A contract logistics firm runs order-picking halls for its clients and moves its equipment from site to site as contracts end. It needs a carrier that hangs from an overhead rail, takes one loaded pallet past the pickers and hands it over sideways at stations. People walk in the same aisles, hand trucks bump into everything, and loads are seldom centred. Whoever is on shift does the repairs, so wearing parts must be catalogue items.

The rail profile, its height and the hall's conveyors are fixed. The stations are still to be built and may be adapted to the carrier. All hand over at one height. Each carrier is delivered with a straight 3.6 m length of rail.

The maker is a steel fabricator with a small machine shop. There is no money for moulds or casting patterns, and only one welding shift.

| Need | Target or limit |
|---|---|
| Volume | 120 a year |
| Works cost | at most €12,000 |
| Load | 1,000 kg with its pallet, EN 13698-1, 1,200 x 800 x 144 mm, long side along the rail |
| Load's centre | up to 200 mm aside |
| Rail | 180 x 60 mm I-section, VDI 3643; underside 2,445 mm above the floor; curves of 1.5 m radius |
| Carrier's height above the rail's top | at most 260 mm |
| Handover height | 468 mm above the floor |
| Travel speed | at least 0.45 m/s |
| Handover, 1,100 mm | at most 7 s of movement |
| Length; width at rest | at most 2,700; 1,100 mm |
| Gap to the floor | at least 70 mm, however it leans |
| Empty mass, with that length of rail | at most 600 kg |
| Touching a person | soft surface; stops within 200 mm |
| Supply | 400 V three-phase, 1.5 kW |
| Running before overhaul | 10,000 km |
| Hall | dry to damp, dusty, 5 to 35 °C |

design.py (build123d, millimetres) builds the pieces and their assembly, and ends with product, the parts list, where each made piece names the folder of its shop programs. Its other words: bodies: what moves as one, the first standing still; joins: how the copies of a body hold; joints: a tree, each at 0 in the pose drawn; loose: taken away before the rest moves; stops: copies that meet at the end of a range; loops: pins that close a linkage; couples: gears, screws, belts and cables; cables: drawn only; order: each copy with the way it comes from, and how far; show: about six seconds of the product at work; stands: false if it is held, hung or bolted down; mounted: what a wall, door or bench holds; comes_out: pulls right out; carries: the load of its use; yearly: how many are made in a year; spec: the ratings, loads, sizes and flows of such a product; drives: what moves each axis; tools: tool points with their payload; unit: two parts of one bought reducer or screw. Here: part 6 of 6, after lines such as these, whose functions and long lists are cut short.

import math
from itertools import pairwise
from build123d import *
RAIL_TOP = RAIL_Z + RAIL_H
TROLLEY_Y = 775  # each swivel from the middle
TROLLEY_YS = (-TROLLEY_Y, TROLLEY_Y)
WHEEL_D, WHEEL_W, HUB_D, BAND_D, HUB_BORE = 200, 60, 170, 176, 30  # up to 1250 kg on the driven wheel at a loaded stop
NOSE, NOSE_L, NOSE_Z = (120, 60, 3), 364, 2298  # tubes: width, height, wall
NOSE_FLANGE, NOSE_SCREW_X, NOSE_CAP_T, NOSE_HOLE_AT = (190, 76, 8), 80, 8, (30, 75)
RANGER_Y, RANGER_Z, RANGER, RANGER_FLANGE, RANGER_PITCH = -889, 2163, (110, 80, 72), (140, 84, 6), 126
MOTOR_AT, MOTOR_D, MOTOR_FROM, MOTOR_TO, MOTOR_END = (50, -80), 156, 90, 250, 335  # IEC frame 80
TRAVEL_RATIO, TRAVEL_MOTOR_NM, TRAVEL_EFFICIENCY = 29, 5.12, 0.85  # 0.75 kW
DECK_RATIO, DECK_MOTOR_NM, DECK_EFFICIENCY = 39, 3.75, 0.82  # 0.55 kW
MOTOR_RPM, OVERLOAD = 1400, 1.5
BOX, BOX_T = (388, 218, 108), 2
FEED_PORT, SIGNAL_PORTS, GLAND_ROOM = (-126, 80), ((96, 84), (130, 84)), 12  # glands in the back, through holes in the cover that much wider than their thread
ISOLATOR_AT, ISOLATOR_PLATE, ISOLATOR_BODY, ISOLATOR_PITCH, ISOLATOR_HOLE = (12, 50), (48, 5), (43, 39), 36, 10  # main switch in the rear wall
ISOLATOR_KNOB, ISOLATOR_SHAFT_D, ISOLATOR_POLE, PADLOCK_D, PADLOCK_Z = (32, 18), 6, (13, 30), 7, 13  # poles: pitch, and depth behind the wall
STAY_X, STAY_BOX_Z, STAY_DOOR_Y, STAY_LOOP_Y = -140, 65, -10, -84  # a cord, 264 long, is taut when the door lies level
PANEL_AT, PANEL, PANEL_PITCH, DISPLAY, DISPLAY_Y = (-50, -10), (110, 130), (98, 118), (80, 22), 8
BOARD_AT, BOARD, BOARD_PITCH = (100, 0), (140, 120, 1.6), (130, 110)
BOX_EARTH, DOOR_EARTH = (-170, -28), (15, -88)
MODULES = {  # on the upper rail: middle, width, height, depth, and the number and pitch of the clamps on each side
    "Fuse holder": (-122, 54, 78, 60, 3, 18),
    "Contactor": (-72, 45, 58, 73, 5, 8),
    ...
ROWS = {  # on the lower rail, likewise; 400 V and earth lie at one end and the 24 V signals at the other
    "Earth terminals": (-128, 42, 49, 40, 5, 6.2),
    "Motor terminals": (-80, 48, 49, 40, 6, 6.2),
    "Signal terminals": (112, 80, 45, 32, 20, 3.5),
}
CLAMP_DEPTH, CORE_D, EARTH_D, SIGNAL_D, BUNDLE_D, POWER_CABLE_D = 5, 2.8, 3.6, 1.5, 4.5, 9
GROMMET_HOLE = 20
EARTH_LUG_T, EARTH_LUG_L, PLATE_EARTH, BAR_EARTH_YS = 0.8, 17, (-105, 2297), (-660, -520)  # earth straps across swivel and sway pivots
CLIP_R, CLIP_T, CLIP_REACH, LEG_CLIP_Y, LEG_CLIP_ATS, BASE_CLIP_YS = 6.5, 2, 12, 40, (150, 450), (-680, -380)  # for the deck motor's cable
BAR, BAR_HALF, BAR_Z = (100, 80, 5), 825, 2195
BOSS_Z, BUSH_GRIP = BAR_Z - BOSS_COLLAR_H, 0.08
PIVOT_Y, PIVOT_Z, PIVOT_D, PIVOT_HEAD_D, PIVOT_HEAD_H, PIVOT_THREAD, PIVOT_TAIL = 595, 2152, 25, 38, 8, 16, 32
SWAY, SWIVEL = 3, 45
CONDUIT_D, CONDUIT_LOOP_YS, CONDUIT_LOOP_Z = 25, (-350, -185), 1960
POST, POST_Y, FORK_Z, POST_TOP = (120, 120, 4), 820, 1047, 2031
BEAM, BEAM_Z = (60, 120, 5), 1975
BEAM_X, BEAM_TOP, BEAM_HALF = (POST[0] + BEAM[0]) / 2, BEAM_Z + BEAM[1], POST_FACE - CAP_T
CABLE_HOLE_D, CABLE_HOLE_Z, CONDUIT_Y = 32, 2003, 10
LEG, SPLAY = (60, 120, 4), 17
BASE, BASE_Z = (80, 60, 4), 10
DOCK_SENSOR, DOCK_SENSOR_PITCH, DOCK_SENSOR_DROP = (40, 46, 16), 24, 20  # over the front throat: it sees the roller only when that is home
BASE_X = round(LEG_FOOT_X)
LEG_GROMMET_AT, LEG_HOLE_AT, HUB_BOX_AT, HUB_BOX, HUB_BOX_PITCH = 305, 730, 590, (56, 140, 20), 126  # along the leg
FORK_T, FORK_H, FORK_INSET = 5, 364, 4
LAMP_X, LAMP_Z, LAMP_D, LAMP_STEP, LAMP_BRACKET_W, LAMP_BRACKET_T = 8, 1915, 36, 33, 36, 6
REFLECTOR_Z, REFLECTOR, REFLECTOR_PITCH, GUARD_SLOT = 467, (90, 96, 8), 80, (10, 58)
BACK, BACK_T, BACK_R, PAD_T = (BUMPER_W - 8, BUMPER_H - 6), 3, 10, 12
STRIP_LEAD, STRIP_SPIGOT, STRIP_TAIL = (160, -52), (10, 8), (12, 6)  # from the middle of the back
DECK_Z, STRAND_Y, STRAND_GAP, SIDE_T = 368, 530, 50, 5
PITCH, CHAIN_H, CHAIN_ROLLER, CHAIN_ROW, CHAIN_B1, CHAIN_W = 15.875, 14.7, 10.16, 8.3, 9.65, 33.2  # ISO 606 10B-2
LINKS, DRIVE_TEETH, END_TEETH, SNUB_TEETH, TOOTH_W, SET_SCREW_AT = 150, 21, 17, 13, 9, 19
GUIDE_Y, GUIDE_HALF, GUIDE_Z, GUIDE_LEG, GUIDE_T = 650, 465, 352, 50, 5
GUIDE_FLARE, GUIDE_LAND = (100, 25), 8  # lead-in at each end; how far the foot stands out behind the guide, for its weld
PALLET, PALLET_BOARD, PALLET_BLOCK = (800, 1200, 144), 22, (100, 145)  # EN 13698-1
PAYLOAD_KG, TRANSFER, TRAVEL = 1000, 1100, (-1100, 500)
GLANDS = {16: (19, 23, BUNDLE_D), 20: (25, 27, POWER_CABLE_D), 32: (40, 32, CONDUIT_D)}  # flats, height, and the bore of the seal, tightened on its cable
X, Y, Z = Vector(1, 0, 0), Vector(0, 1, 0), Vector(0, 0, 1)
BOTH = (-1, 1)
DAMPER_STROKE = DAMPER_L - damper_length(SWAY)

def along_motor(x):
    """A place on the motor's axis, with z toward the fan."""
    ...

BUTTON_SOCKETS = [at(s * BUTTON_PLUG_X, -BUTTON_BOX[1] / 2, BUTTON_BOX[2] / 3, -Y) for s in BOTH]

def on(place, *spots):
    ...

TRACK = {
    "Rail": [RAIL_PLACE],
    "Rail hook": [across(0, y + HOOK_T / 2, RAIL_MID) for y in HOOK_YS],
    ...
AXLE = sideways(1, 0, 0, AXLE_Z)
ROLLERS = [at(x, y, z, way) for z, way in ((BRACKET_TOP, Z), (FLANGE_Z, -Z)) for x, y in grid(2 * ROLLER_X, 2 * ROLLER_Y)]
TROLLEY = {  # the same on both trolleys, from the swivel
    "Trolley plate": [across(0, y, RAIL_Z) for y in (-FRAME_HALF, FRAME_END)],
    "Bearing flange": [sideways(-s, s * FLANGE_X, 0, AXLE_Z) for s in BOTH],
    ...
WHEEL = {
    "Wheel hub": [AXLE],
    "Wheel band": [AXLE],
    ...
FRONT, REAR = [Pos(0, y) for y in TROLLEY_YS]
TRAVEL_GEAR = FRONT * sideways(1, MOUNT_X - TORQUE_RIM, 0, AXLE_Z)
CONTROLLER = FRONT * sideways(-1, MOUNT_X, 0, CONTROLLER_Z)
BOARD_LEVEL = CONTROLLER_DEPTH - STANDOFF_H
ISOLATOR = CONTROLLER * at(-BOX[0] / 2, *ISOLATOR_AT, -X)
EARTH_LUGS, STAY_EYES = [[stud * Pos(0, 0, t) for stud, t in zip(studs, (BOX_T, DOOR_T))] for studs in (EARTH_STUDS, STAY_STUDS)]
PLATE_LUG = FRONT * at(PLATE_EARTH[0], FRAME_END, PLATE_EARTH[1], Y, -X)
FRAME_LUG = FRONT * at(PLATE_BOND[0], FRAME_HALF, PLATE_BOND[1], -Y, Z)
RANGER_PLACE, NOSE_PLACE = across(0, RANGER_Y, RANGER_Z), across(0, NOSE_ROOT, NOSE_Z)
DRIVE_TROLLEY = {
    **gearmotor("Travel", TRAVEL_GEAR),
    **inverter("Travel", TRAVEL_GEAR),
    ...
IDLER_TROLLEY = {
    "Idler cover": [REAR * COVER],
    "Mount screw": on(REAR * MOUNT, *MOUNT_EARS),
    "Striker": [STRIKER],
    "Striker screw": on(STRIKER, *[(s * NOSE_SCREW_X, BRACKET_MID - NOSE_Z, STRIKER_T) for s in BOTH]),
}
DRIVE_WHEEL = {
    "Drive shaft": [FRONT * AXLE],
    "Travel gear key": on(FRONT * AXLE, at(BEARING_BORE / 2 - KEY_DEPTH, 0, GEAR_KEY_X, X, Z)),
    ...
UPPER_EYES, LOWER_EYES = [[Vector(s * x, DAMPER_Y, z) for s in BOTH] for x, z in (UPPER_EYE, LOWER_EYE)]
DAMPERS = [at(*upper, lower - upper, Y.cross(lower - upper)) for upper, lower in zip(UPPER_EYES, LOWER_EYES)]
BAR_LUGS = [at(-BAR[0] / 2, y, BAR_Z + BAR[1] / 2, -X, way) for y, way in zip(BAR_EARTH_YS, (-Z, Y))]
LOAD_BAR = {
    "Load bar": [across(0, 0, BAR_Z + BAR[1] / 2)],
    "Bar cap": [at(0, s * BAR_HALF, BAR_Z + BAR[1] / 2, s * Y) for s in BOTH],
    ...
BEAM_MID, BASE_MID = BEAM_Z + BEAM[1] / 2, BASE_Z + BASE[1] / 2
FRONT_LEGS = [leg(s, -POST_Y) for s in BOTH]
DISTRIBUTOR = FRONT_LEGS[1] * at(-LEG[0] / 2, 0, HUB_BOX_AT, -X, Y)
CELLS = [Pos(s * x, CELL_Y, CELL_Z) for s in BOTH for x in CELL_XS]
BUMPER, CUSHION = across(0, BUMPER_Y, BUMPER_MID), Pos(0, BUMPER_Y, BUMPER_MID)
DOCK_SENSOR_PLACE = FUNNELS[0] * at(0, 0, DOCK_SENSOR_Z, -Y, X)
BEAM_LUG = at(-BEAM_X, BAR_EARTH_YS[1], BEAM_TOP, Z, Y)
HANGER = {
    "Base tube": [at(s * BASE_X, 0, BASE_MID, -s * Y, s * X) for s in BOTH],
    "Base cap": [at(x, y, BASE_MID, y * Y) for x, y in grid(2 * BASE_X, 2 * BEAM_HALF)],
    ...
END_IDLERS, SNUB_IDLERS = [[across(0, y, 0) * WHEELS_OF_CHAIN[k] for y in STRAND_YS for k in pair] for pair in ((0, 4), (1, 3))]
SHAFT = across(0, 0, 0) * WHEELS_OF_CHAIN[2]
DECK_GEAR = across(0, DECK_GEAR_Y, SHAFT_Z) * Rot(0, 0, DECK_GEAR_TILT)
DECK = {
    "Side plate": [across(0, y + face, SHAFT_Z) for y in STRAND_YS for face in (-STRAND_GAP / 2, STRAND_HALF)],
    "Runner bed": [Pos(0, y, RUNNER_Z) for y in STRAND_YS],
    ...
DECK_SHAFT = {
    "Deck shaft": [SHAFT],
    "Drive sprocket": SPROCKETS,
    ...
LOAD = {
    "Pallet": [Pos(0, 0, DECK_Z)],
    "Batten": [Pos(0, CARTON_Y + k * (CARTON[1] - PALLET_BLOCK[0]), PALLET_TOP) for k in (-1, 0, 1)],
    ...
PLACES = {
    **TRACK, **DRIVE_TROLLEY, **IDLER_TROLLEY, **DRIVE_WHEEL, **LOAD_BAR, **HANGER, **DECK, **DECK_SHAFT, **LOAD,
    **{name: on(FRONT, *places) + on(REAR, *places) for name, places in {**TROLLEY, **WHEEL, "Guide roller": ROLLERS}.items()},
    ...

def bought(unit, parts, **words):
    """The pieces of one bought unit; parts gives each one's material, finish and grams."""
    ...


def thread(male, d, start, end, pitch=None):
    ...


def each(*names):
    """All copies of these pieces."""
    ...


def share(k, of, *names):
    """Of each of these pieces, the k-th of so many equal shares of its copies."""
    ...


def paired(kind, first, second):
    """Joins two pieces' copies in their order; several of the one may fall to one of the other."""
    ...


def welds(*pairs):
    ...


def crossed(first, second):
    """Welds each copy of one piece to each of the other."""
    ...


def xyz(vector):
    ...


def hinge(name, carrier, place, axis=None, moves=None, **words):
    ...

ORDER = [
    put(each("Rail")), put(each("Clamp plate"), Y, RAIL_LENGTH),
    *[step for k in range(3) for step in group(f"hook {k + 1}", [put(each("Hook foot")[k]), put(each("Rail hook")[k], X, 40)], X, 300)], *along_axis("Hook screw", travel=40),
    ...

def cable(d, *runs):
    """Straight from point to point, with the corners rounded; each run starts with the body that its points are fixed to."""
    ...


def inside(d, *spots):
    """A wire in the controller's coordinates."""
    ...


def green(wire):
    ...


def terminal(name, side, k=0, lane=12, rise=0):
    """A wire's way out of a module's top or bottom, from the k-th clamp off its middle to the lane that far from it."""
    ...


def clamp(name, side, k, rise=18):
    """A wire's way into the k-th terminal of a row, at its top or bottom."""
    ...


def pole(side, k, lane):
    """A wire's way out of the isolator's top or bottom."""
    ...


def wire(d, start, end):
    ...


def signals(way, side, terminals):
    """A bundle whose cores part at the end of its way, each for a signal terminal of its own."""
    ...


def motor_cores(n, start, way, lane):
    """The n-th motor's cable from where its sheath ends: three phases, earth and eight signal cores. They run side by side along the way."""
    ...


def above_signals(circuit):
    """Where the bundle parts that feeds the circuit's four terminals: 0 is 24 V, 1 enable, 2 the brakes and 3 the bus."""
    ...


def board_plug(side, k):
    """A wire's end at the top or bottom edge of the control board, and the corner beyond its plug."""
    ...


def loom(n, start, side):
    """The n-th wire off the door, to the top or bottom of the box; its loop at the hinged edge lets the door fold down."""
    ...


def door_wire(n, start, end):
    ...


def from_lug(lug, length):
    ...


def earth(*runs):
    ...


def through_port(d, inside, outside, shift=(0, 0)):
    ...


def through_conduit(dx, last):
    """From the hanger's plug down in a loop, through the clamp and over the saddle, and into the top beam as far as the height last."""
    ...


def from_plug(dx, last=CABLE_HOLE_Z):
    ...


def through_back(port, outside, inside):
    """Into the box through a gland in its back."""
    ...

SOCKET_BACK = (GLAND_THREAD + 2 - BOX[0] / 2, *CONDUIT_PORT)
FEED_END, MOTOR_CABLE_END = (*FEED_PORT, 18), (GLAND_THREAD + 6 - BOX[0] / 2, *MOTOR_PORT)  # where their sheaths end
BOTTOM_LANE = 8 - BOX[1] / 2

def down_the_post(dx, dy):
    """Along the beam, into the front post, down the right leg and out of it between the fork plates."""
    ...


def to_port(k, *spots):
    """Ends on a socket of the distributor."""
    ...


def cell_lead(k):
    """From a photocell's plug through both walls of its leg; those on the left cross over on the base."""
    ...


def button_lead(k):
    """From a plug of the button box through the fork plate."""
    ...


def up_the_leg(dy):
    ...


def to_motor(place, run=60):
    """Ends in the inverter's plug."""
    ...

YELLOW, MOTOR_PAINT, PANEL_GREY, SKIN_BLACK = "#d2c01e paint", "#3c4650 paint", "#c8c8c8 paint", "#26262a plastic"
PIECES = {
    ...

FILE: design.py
    **{name: {"bought": f"push-in grommet {hole} x {hole - 5} for a {panel} mm wall", "material": "rubber", "finish": "black rubber", "grams": hole / 10, "flexible": True} for hole, walls in (
        (GROMMET_HOLE, {"Nose grommet": NOSE[2], "Leg grommet": LEG[2], "Fork grommet": FORK_T, "Lamp grommet": BEAM[2]}),
        (CABLE_HOLE_D, {"Post grommet": POST[2] + BEAM[2], "Trunk grommet": LEG[2]})) for name, panel in walls.items()},
    **bought("stack light 36, 24 V 3 W, three colours", {"Green lamp": ("PC", "green plastic", 25), "Amber lamp": ("PC", "orange plastic", 25), "Red lamp": ("PC", "red plastic", 25),
                                                         "Lamp cap": ("PC", "black plastic", 5)}),
    **bought("stack light 36, 24 V 3 W, three colours", {"Lamp base": ("PC", "black plastic", 30)}, threads=[thread(True, 16, (0, 0, 0), (0, 0, -10), 1.5)]),
    **bought("hex lock nut M16x1.5, 19 across flats, 2.8 high", {"Lamp nut": ("brass", "nickel", 3)}, threads=[thread(False, 16, (0, 0, 0), (0, 0, 2.8), 1.5)]),
    **bought("stop button station 96 x 96, 40 mm head, 2 NC, reset button, 24 V", {"Button box": ("PC", "light grey plastic", 280), "Stop button": ("PA6", "black plastic", 30),
                                                                                  "Reset button": ("PA6", "black plastic", 10)}),
    **bought("inductive safety sensor 40 x 46 x 16, 24 V 1 W, on at 8 mm, two outputs", {"Dock sensor": ("PBT", "black plastic", 60)}),
    **bought("reflex photocell 24 V 1 W, M12 socket", {"Photocell": ("zinc", "#2c3430 paint", 170)}),
    **bought("sensor plug M12, 4 poles", {"Cell plug": ("TPU", "#4c8c3c plastic", 12)}),
    **bought("sensor plug M12, 4 poles, for the button station", {"Button plug": ("TPU", "#4c8c3c plastic", 12)}),
    **bought("reflector 90 x 96 with M5 inserts", {"Reflector": ("acrylic", "light grey plastic", 70)}, threads=[thread(False, 5, (0, s * REFLECTOR_PITCH / 2, 0), (0, s * REFLECTOR_PITCH / 2, REFLECTOR[2])) for s in BOTH]),
    **bought("sensor distributor 24 V, 8 x M12", {"Distributor": ("PBT", "black plastic", 190)}),
    **bought("safety switching strip 40 x 12, 1950 long, 24 V, chain of opening contacts, 50 N", {"Switching strip": ("TPE", "black plastic", 750)}),
    **bought("piping 8 with two flaps, coated fabric", dict.fromkeys(("Left piping", "Right piping"), ("fabric", SKIN_BLACK, 75))),
    **bought("loaded EUR pallet, EN 13698-1", {"Pallet": ("pine", "pine", 25000), "Batten": ("pine", "pine", 1400), "Carton": ("card", "#b48c5a paint", 650)}, prop=True),
    **bought("pallet strap 19 x 1", {"Front strap": ("PET", "white plastic", 60), "Rear strap": ("PET", "white plastic", 60)}, prop=True, flexible=True),
}
TROLLEYS = ("drive trolley", "idler trolley")
ROLLER_NAMES, IDLER_NAMES = [copy.lower().replace("-", " ") for copy in each("Guide roller")], [copy.lower().replace("-", " ") for copy in each("End idler", "Snub idler")]
TRAVEL_FORCE = TRAVEL_MOTOR_NM * TRAVEL_RATIO * TRAVEL_EFFICIENCY * 2000 / WHEEL_D
DECK_TORQUE = DECK_MOTOR_NM * DECK_RATIO * DECK_EFFICIENCY
HANDOVER = 400

product = {
    "name": "Overhead monorail pallet carrier",
    "yearly": 120,
    "pieces": PIECES,
    "stands": False,
    "mounted": each("Rail hook"),

    "bodies": {
        "track": each(*TRACK),
        "drive trolley": share(0, 2, *TROLLEY) + each(*DRIVE_TROLLEY),
        "isolator knob": each("Isolator knob"),
        "idler trolley": share(1, 2, *TROLLEY) + each(*IDLER_TROLLEY),
        "drive wheel": share(0, 2, *WHEEL) + each(*DRIVE_WHEEL),
        "idler wheel": share(1, 2, *WHEEL) + each("Idler shaft"),
        "travel rotor": each("Travel rotor"),
        **{name: [copy] for name, copy in zip(ROLLER_NAMES + IDLER_NAMES, each("Guide roller", "End idler", "Snub idler"))},
        "load bar": each(*LOAD_BAR),
        "front ball cage": ["Thrust balls-1"],
        "rear ball cage": ["Thrust balls-2"],
        **{f"{side} damper {part}": [f"Damper {part}-{k}"] for k, side in enumerate(("left", "right"), 1) for part in ("rod", "tube")},
        "hanger": each(*HANGER, *DECK),  # the chains run round their sprockets, but are drawn as standing bands
        "deck shaft": each(*DECK_SHAFT),
        "deck rotor": each("Deck rotor"),
        "pallet": each(*LOAD),
    },
    "joins": [
        *welds(("Rail hook", "Hook foot"), ("Nose tube", "Nose flange"), ("Nose cap", "Nose tube"), ("Lock tab", "Controller box"),
               ("Bar cap", "Load bar"), ("Upper arm", "Load bar"), ("Upper arm cap", "Upper arm"), ("Upper clevis", "Upper arm"),
               ("Arm tie", "Load bar"), ("Upper arm", "Arm tie"), ("Upper clevis rib", "Upper clevis"), ("Upper clevis rib", "Upper arm"),
               ("Lower clevis rib", "Lower clevis"), ("Lower clevis rib", "Lower arm"), ("Pallet guide", "Guide foot"),
               ("Pivot cheek", "Load bar"), ("Rear pivot cheek", "Load bar"), ("Saddle", "Load bar"), ("Saddle end", "Saddle"),
               ("Base cap", "Base tube"), ("Docking seat", "Base tube"), ("Docking funnel", "Cross tube"), ("Front leg", "Base tube"), ("Rear leg", "Base tube"), ("Foot stud", "Base tube"), ("Button plate", "Front leg"), ("Knee", "Post"),
               ("Cable beam", "Post"), ("Plain beam", "Post"), ("Cable beam", "Knee"), ("Plain beam", "Knee"), ("Pivot lug", "Cable beam"), ("Pivot lug", "Plain beam"),
               ("Lower arm cap", "Lower arm"), ("Lower clevis", "Lower arm"), ("Lamp bracket", "Plain beam"), ("Bumper carrier", "Front leg"),
               ("Side plate", "Runner bed"), ("Sole", "Stand"), ("Tie", "Stand"), ("Gusset", "Stand"), ("Gusset", "Tie"), ("Tension lug", "Side plate")),
        *crossed("Cross tube", "Base tube"),
        *[[a, b, "weld"] for pieces, carriers in (
            (each("Front leg"), ["Post-1", "Fork plate-1"]), (each("Rear leg"), ["Post-2", "Fork plate-2", "Fork plate-3"]),
            (share(0, 2, "Beam cap"), ["Cable beam-1"]), (share(1, 2, "Beam cap"), ["Plain beam-1"]), (["Target-1"], ["Post-2", "Beam cap-2", "Beam cap-4"]),
            (["Lower arm-1"], ["Post-1"]), (["Bumper carrier-1"], ["Cross tube-1"]),
            (["Left cell guard-1"], ["Front leg-1"]), (["Right cell guard-1"], ["Front leg-2"]), (["Left reflector guard-1"], ["Rear leg-1"]), (["Right reflector guard-1"], ["Rear leg-2"]),
            (each("Stand")[::2], share(0, 2, "Side plate")), (each("Stand")[1::2], share(1, 2, "Side plate")),
            (["Bearing pad-1"], ["Side plate-2"]), (["Bearing pad-2"], ["Side plate-3"]),
            (share(0, 2, "Guide tab"), ["Side plate-1"]), (share(1, 2, "Guide tab"), ["Side plate-4"])) for a in pieces for b in carriers],
        *[join for pair in (("Dowel", "Trolley plate"), ("Wheel band", "Wheel hub"), ("Swivel bush", "Swivel boss"),
                            ("Pivot bearing ring", "Pivot lug"), ("Standoff", "Controller door"), ("Lock spacer", "Controller door"), ("Cell nut", "Cell bracket"), ("Cell bracket nut", "Cell bracket"),
                            ("Box nut", "Drive cover"), ("Pickup stud", "Drive cover"), ("Bumper nut", "Bumper back"),
                            ("Box hinge stud", "Controller box"), ("Door hinge stud", "Controller door"), ("Post plug", "Post")) for join in paired("press", *pair)],
        *[[stud, sheet, "press"] for name in ("Earth stud", "Stay stud") for stud, sheet in zip(each(name), each("Controller box", "Controller door"))],
        *[[ring, shaft, "press"] for k, shaft in enumerate(each("Drive shaft", "Idler shaft")) for ring in share(k, 2, "Wheel bearing inner ring")],
        *[join for pair in (("Door seal", "Controller door"), ("Keypad foil", "Controller door"), ("Switching strip", "Bumper core"), ("Bumper pad", "Bumper back"), ("Bumper core", "Bumper pad"), ("Flank pad", "Bumper core"),
                            ("Bumper skin", "Bumper back"), ("Left skin side", "Bumper back"), ("Right skin side", "Bumper back")) for join in paired("glue", *pair)],
        *[join for side in ("Left", "Right") for panel in ("Bumper skin", f"{side} skin side") for join in paired("sew", f"{side} piping", panel)],
        *paired("solder", "Display", "Operator panel"), *paired("tie", "Front strap", "Pallet"), *paired("tie", "Rear strap", "Pallet"),  # the straps are tensioned and sealed
        *[[copy, rail, "snap"] for names, rail in zip((MODULES, ROWS), each("Top hat rail")) for copy in each(*names)],
    ],
    "joints": [
        # The rail is a closed circuit; the range is that of the open length drawn
        *[{**hinge(name, "track", Pos(0, y, RAIL_TOP), -Y, trolley), "type": "slide", "range": list(TRAVEL), "comes_out": True}
          for name, trolley, y in zip(("travel", "idler travel"), TROLLEYS, TROLLEY_YS)],
        hinge("drive wheel", "drive trolley", FRONT * AXLE),
        hinge("travel rotor", "drive trolley", TRAVEL_GEAR * along_motor(MOTOR_FROM)),
        hinge("isolator", "drive trolley", ISOLATOR, moves="isolator knob", range=[0, 90], holds_by=["Isolator knob-1", "Isolator plate-1"]),
        # Both swivels turn only in curves, 31 degrees on a radius of 1500; the straight rail holds them at 0
        hinge("front swivel", "drive trolley", FRONT * Pos(0, 0, BOSS_Z), moves="load bar", range=[-SWIVEL, SWIVEL]),
        *[hinge(f"{end} ball cage", "load bar", place) for end, place in zip(("front", "rear"), PLACES["Thrust balls"])],
        hinge("idler wheel", "idler trolley", REAR * AXLE),
        *[hinge(name, TROLLEYS[k // len(ROLLERS)], place) for k, (name, place) in enumerate(zip(ROLLER_NAMES, PLACES["Guide roller"]))],
        hinge("sway", "load bar", Pos(0, 0, PIVOT_Z), Y, "hanger", range=[-SWAY, SWAY]),
        *[hinge(f"{side} damper rod", "load bar", place, Y) for side, place in zip(("left", "right"), DAMPERS)],
        *[{**hinge(f"{side} damper tube", f"{side} damper rod", place), "type": "slide", "range": [-DAMPER_STROKE, DAMPER_STROKE + 2]} for side, place in zip(("left", "right"), DAMPERS)],
        hinge("conveyor", "hanger", SHAFT, Y, "deck shaft"),
        hinge("deck rotor", "hanger", DECK_GEAR * along_motor(MOTOR_FROM)),
        *[hinge(name, "hanger", place, Y) for name, place in zip(IDLER_NAMES, END_IDLERS + SNUB_IDLERS)],
        # The chains take the pallet by friction to either side, in a fenced station whose rollers and props hold the base and whose conveyor takes it over.
        {**hinge("transfer", "hanger", Pos(0, 0, DECK_Z), X, "pallet"), "type": "slide", "range": [0, TRANSFER], "loose": True},
    ],
    "loops": [
        {"name": "rear swivel", "between": ["load bar", "idler trolley"], "at": [0, TROLLEY_Y, BOSS_Z], "axis": xyz(Z), "range": [-SWIVEL, SWIVEL]},
        *[{"between": [f"{side} damper tube", "hanger"], "at": xyz(eye), "axis": xyz(Y)} for side, eye in zip(("left", "right"), LOWER_EYES)],
    ],
    "stops": [{"joint": "sway", "at": -s * SWAY, "between": [f"Damper rod-{k}", f"Damper tube-{k}"]} for k, s in enumerate(BOTH, 1)],
    "couples": [
        {"follows": "drive wheel", "drive": "travel", "friction": True, "between": ["Wheel tyre-1", "Rail-1"]},
        {"follows": "idler wheel", "drive": "idler travel", "friction": True, "between": ["Wheel tyre-2", "Rail-1"]},
        {"follows": "travel rotor", "drive": "drive wheel", "ratio": TRAVEL_RATIO, "between": ["Travel rotor-1", "Travel worm wheel-1"], "unit": True},
        {"follows": "deck rotor", "drive": "conveyor", "ratio": DECK_RATIO, "between": ["Deck rotor-1", "Deck worm wheel-1"], "unit": True},
        *[{"follows": name, "drive": "conveyor", "between": [copy, f"Drive sprocket-{k // 2 % 2 + 1}"], "belt": f"Chain-{k // 2 % 2 + 1}", "crossed": copy.startswith("Snub")}
          for k, (name, copy) in enumerate(zip(IDLER_NAMES, each("End idler", "Snub idler")))],
    ],
    "drives": [
        {"joint": "travel", "by": ["Travel stator-1", "Travel rotor-1"], "rated": round(TRAVEL_FORCE), "peak": round(OVERLOAD * TRAVEL_FORCE), "speed": round(MOTOR_RPM / 60 / TRAVEL_RATIO * math.pi * WHEEL_D), "brake": True},
        {"joint": "conveyor", "by": ["Deck stator-1", "Deck rotor-1"], "rated": round(DECK_TORQUE), "peak": round(OVERLOAD * DECK_TORQUE), "speed": round(6 * MOTOR_RPM / DECK_RATIO), "brake": True},
    ],
    "tools": [{"on": "Runner-1", "at": [0, 0, DECK_Z], "payload_kg": PAYLOAD_KG}],
    "carries": [{"on": each("Chain"), "newtons": 9.81 * PAYLOAD_KG}],
    # Supply rails
    #   400 V three-phase, 10 A fuses: conductor rail, collector, four-core feed cable through its gland, isolator, fuse holder, contactor, motor terminals, motor cables, the inverter on each motor
    #   24 V, 5 A: power supply, from the fused side of the contactor, with its 0 V earthed; feeds the control board (fuse 4 A), the safety relay, the bus modem and the inverters' logic
    #   earth: two shoes, to the trolley's plate and through the feed cable to the earth terminals; from there to the studs of box and door, the power supply and each motor cable;
    #     straps bridge the front swivel and the sway pivots
    #   signal terminals, two cores to each motor: 1 to 4 24 V, 5 to 8 enable, 9 to 12 brakes, 13 to 16 RS-485; four are spare
    #   5 V, 0.1 A: regulator on the control board
    # Loads and inputs
    #   travel motor, 1.9 A and 2.9 A at its peak: travel inverter; its brake, 24 V 0.9 A: board output Q1; power, brake, enable and bus run in its motor cable
    #   deck motor, 1.5 A and 2.3 A at its peak: deck inverter; its brake, 24 V 0.9 A: board output Q2; likewise, by the hanger's plug and the conduit
    #   code reader, operator panel and inverters: the carrier's own RS-485, U3; rail bus: two shoes, the isolating bus modem, and the board's second port, U4
    #   stop button, bumper and reset button: by distributor and trunk cable to the safety relay, which drops the contactor, the inverters' enable and the brakes' 24 V
    #     until it is reset; board input 6 reads it
    #   dock sensor: the deck inverter's enable runs through it, so that the chains move only with a station's roller home in the funnel; board input 7 reads it, and bars travel meanwhile
    # Cable ties on the loom and the sensor leads are left off
    "cables": [
        inside(POWER_CABLE_D, (-70, 0, -20), (FEED_PORT[0], 0, -66), *through_back(FEED_PORT, 66, FEED_END[2])),
        *[inside(CORE_D, FEED_END, (*FEED_PORT, ISOLATOR_AT[1] + k * ISOLATOR_POLE[0]), *pole(1, -k, 22)[::-1]) for k in (-1, 0, 1)],
        green(inside(EARTH_D, FEED_END, (*FEED_PORT, 34), (-172, 56, 20), (-172, -22, 20), (-165, -42, 60), *clamp("Earth terminals", 1, 0))),
        green(inside(EARTH_D, (-70, 12, -28), (-110, 52, -28), *from_lug(FRAME_LUG, 30)[::-1])),
        inside(BUNDLE_D, (70, 4, -24), (SIGNAL_PORTS[1][0], 4, -42), *through_back(SIGNAL_PORTS[1], 42, 34), *terminal("Bus modem", 1, -1)[::-1]),
        inside(BUNDLE_D, *loom(0, board_plug(1, -6), 1), (150, 98, 30), *through_back(SIGNAL_PORTS[0], 42, 30)[::-1], (SIGNAL_PORTS[0][0], 51, -42), (70, 51, -42)),
        *[inside(CORE_D, *pole(-1, -k, 24 + 4 * k), *terminal("Fuse holder", -1, k, 14 + 4 * k)[::-1]) for k in (-1, 0, 1)],
        *[wire(CORE_D, ("Fuse holder", 1, k, 10 - 3 * k), ("Contactor", 1, k - 1, 20 - 3 * k)) for k in (-1, 0, 1)],
        *[wire(CORE_D, ("Contactor", 1, k - 1, 46 - 3 * k, 4), ("Power supply", 1, k - 2, 14 - 3 * k)) for k in (-1, 0, 1)],  # the contactor's clamps take two wires
        *[inside(CORE_D, *terminal("Contactor", -1, k - 2), *clamp("Motor terminals", 1, 2 * k)) for k in range(3)],
        *[green(inside(EARTH_D, *terminal("Power supply", -1, k - 3, 12 + 4 * k), (-48 + 4 * k, -60 - 4 * k, 66), *clamp("Earth terminals", -1, 3 + k, 24))) for k in range(2)],  # its case, and its 0 V
        green(inside(EARTH_D, *from_lug(EARTH_LUGS[0], 10), (-140, -38, 58), *clamp("Earth terminals", 1, 1))),
        green(inside(EARTH_D, *from_lug(EARTH_LUGS[1], 30), *loom(9, [(120, DOOR_EARTH[1], 95)], -1), (140, BOTTOM_LANE, 46), (-40, BOTTOM_LANE, 46), (-60, BOTTOM_LANE, 64), *clamp("Earth terminals", -1, 2, 22))),
        wire(3, ("Power supply", 1, 2), ("Safety relay", 1, -2, 29)), wire(3, ("Power supply", 1, 3, 16), ("Bus modem", 1, 0, 33)), wire(3, ("Safety relay", 1, -3, 36), ("Contactor", 1, 2, 52)),
        *[door_wire(n, board_plug(*plug), end) for n, (plug, end) in enumerate((((1, 7), ("Power supply", 1, 1, 19)), ((1, 2), ("Safety relay", 1, 1, 24))), 1)],
        door_wire(5, board_plug(-1, 3), ("Safety relay", -1, 3, 16, 2)),
        door_wire(6, [(BOARD_AT[0] + BOARD[0] / 2, -8, BOARD_LEVEL - 6), (BOX[0] / 2 - 8, -8, BOARD_LEVEL - 6), (BOX[0] / 2 - 8, -60, 88)], ("Bus modem", -1, 1, 16)),
        *signals([*terminal("Power supply", -1, 3), (58, -54, 56), above_signals(0)], 1, range(4)),
        *signals([*terminal("Safety relay", -1, -1), above_signals(1)], 1, range(4, 8)),
        *[wire for n, k, circuit in ((3, -4, 2), (4, -1, 3)) for wire in signals([*loom(n, board_plug(1, k), -1)[:-1], above_signals(circuit)], 1, range(4 * circuit, 4 * circuit + 4))],
        inside(3, (BOARD_AT[0] - BOARD[0] / 2, 0, BOARD_LEVEL - 3), (PANEL_AT[0] + PANEL[0] / 2, 0, BOARD_LEVEL - 1)),
        earth(("drive trolley", *from_lug(PLATE_LUG, 30)), ("load bar", (-150, BAR_EARTH_YS[0] + 60, BAR_Z - 40), *from_lug(BAR_LUGS[0], 65)[::-1])),
        earth(("load bar", *from_lug(BAR_LUGS[1], 75)), ("hanger", *from_lug(BEAM_LUG, 75)[::-1])),
        cable(2, ("drive trolley", *from_lug(STAY_EYES[0], 8), CONTROLLER * Pos(STAY_X, STAY_LOOP_Y, STAY_BOX_Z + EARTH_LUG_L + 8),
                  *from_lug(STAY_EYES[1], STAY_DOOR_Y - STAY_LOOP_Y - EARTH_LUG_L)[::-1])) | {"finish": "bright steel"},
        inside(POWER_CABLE_D, MOTOR_CABLE_END, *through_port(20, 0, 110)[1:], *to_motor(TRAVEL_GEAR)),
        *motor_cores(0, MOTOR_CABLE_END, [(-162, 70, 50), (-162, 50, 80), (-162, -60, 80)], (BOTTOM_LANE, 72)),
        cable(4.5, ("drive trolley", *on(CONTROLLER, *loom(7, board_plug(-1, 5), -1)[:-1]), *through_port(16, 40, 45), *on(NOSE_PLACE, (-100, 0, NOSE_HOLE_AT[0]), (0, 0, NOSE_HOLE_AT[0]), (0, 0, NOSE_HOLE_AT[1]), (0, -58, NOSE_HOLE_AT[1])),
                    *on(RANGER_PLACE, *[(0, y, RANGER[2] - 10) for y in (NOSE_Z - 58 - RANGER_Z, RANGER[1] / 2 + 14)]))),
        *motor_cores(1, SOCKET_BACK, [(-162, -55, 50), (-158, -70, 58)], (BOTTOM_LANE, 66)),
        inside(7, *terminal("Safety relay", -1, -3, 14), (70, -50, 62), (30, -75, 62), (-30, -42, 84), (-130, -42, 84), (-160, -50, 54), SOCKET_BACK),
        inside(BUNDLE_D, *loom(8, board_plug(-1, -6), -1), (140, BOTTOM_LANE, 58), (-150, BOTTOM_LANE, 58), (-168, -60, 46), SOCKET_BACK),
        cable(CONDUIT_D, ("drive trolley", PLACES["Conduit fitting"][0] * Pos(0, 0, GLANDS[32][1])), *through_conduit(0, BEAM_TOP + GLANDS[32][1])),
        cable(9, *from_plug(-5), down_the_post(-5, -5),
              ("hanger", *on(FRONT_LEGS[1], *[(-LEG[0] / 2 - CLIP_R, LEG_CLIP_Y, z) for z in (HUB_BOX_AT + 60, 50)]),
               *[(BASE_X - BASE[0] / 2 - CLIP_R, y, BASE_MID) for y in (BASE_CLIP_YS[0] - 50, BASE_CLIP_YS[1] + 50)], *to_motor(DECK_GEAR, 45))),
        cable(7, *from_plug(5), down_the_post(5, 6), ("hanger", DISTRIBUTOR * Pos(-6, -HUB_BOX[1] / 2, HUB_BOX[2] / 2))),
        cable(4.5, *from_plug(0), ("hanger", (LAMP_X, CONDUIT_Y, CABLE_HOLE_Z), (LAMP_X, CONDUIT_Y, LAMP_Z - 10))),
        *[button_lead(k) for k in range(len(BUTTON_SOCKETS))],
        to_port(2, *on(BUMPER, (*STRIP_LEAD, BACK_T - STRIP_SPIGOT[1]), (*STRIP_LEAD, -50)), *up_the_leg(-15)),
        to_port(3, *on(DOCK_SENSOR_PLACE, *[(0, y, DOCK_SENSOR[2] / 2) for y in (DOCK_SENSOR[1] - DOCK_SENSOR_DROP + 8, 65)]), *up_the_leg(15)),
        *[cell_lead(k) for k in range(len(CELLS))],
    ],
    "order": ORDER,
    "show": [
        {"move": {"travel": TRAVEL[0]}, "seconds": 2.5},
        {"move": {"conveyor": HANDOVER * 360 / (DRIVE_TEETH * PITCH), "transfer": HANDOVER}, "seconds": 2},
        {"move": {"conveyor": 0, "transfer": 0}, "seconds": 2},
        {"move": {"travel": 0, "sway": SWAY / 2}, "seconds": 2.5},
        {"move": {"sway": 0}, "seconds": 0.5},
    ],
    "spec": {
        "grams": 530000, "volts": 400, "watts": 1500,
        "loads": [  # the sway stop with the payload 200 off centre; a flare that shifts the leading end of a full pallet
            {"joint": "sway", "newton_metres": 1000},
            {"on": "Pallet guide-2", "newtons": 1200, "way": xyz(Y), "at": [GUIDE_HALF - GUIDE_FLARE[0] / 2, GUIDE_Y + GUIDE_FLARE[1] / 2, DECK_Z + PALLET_BOARD / 2]}]},
}
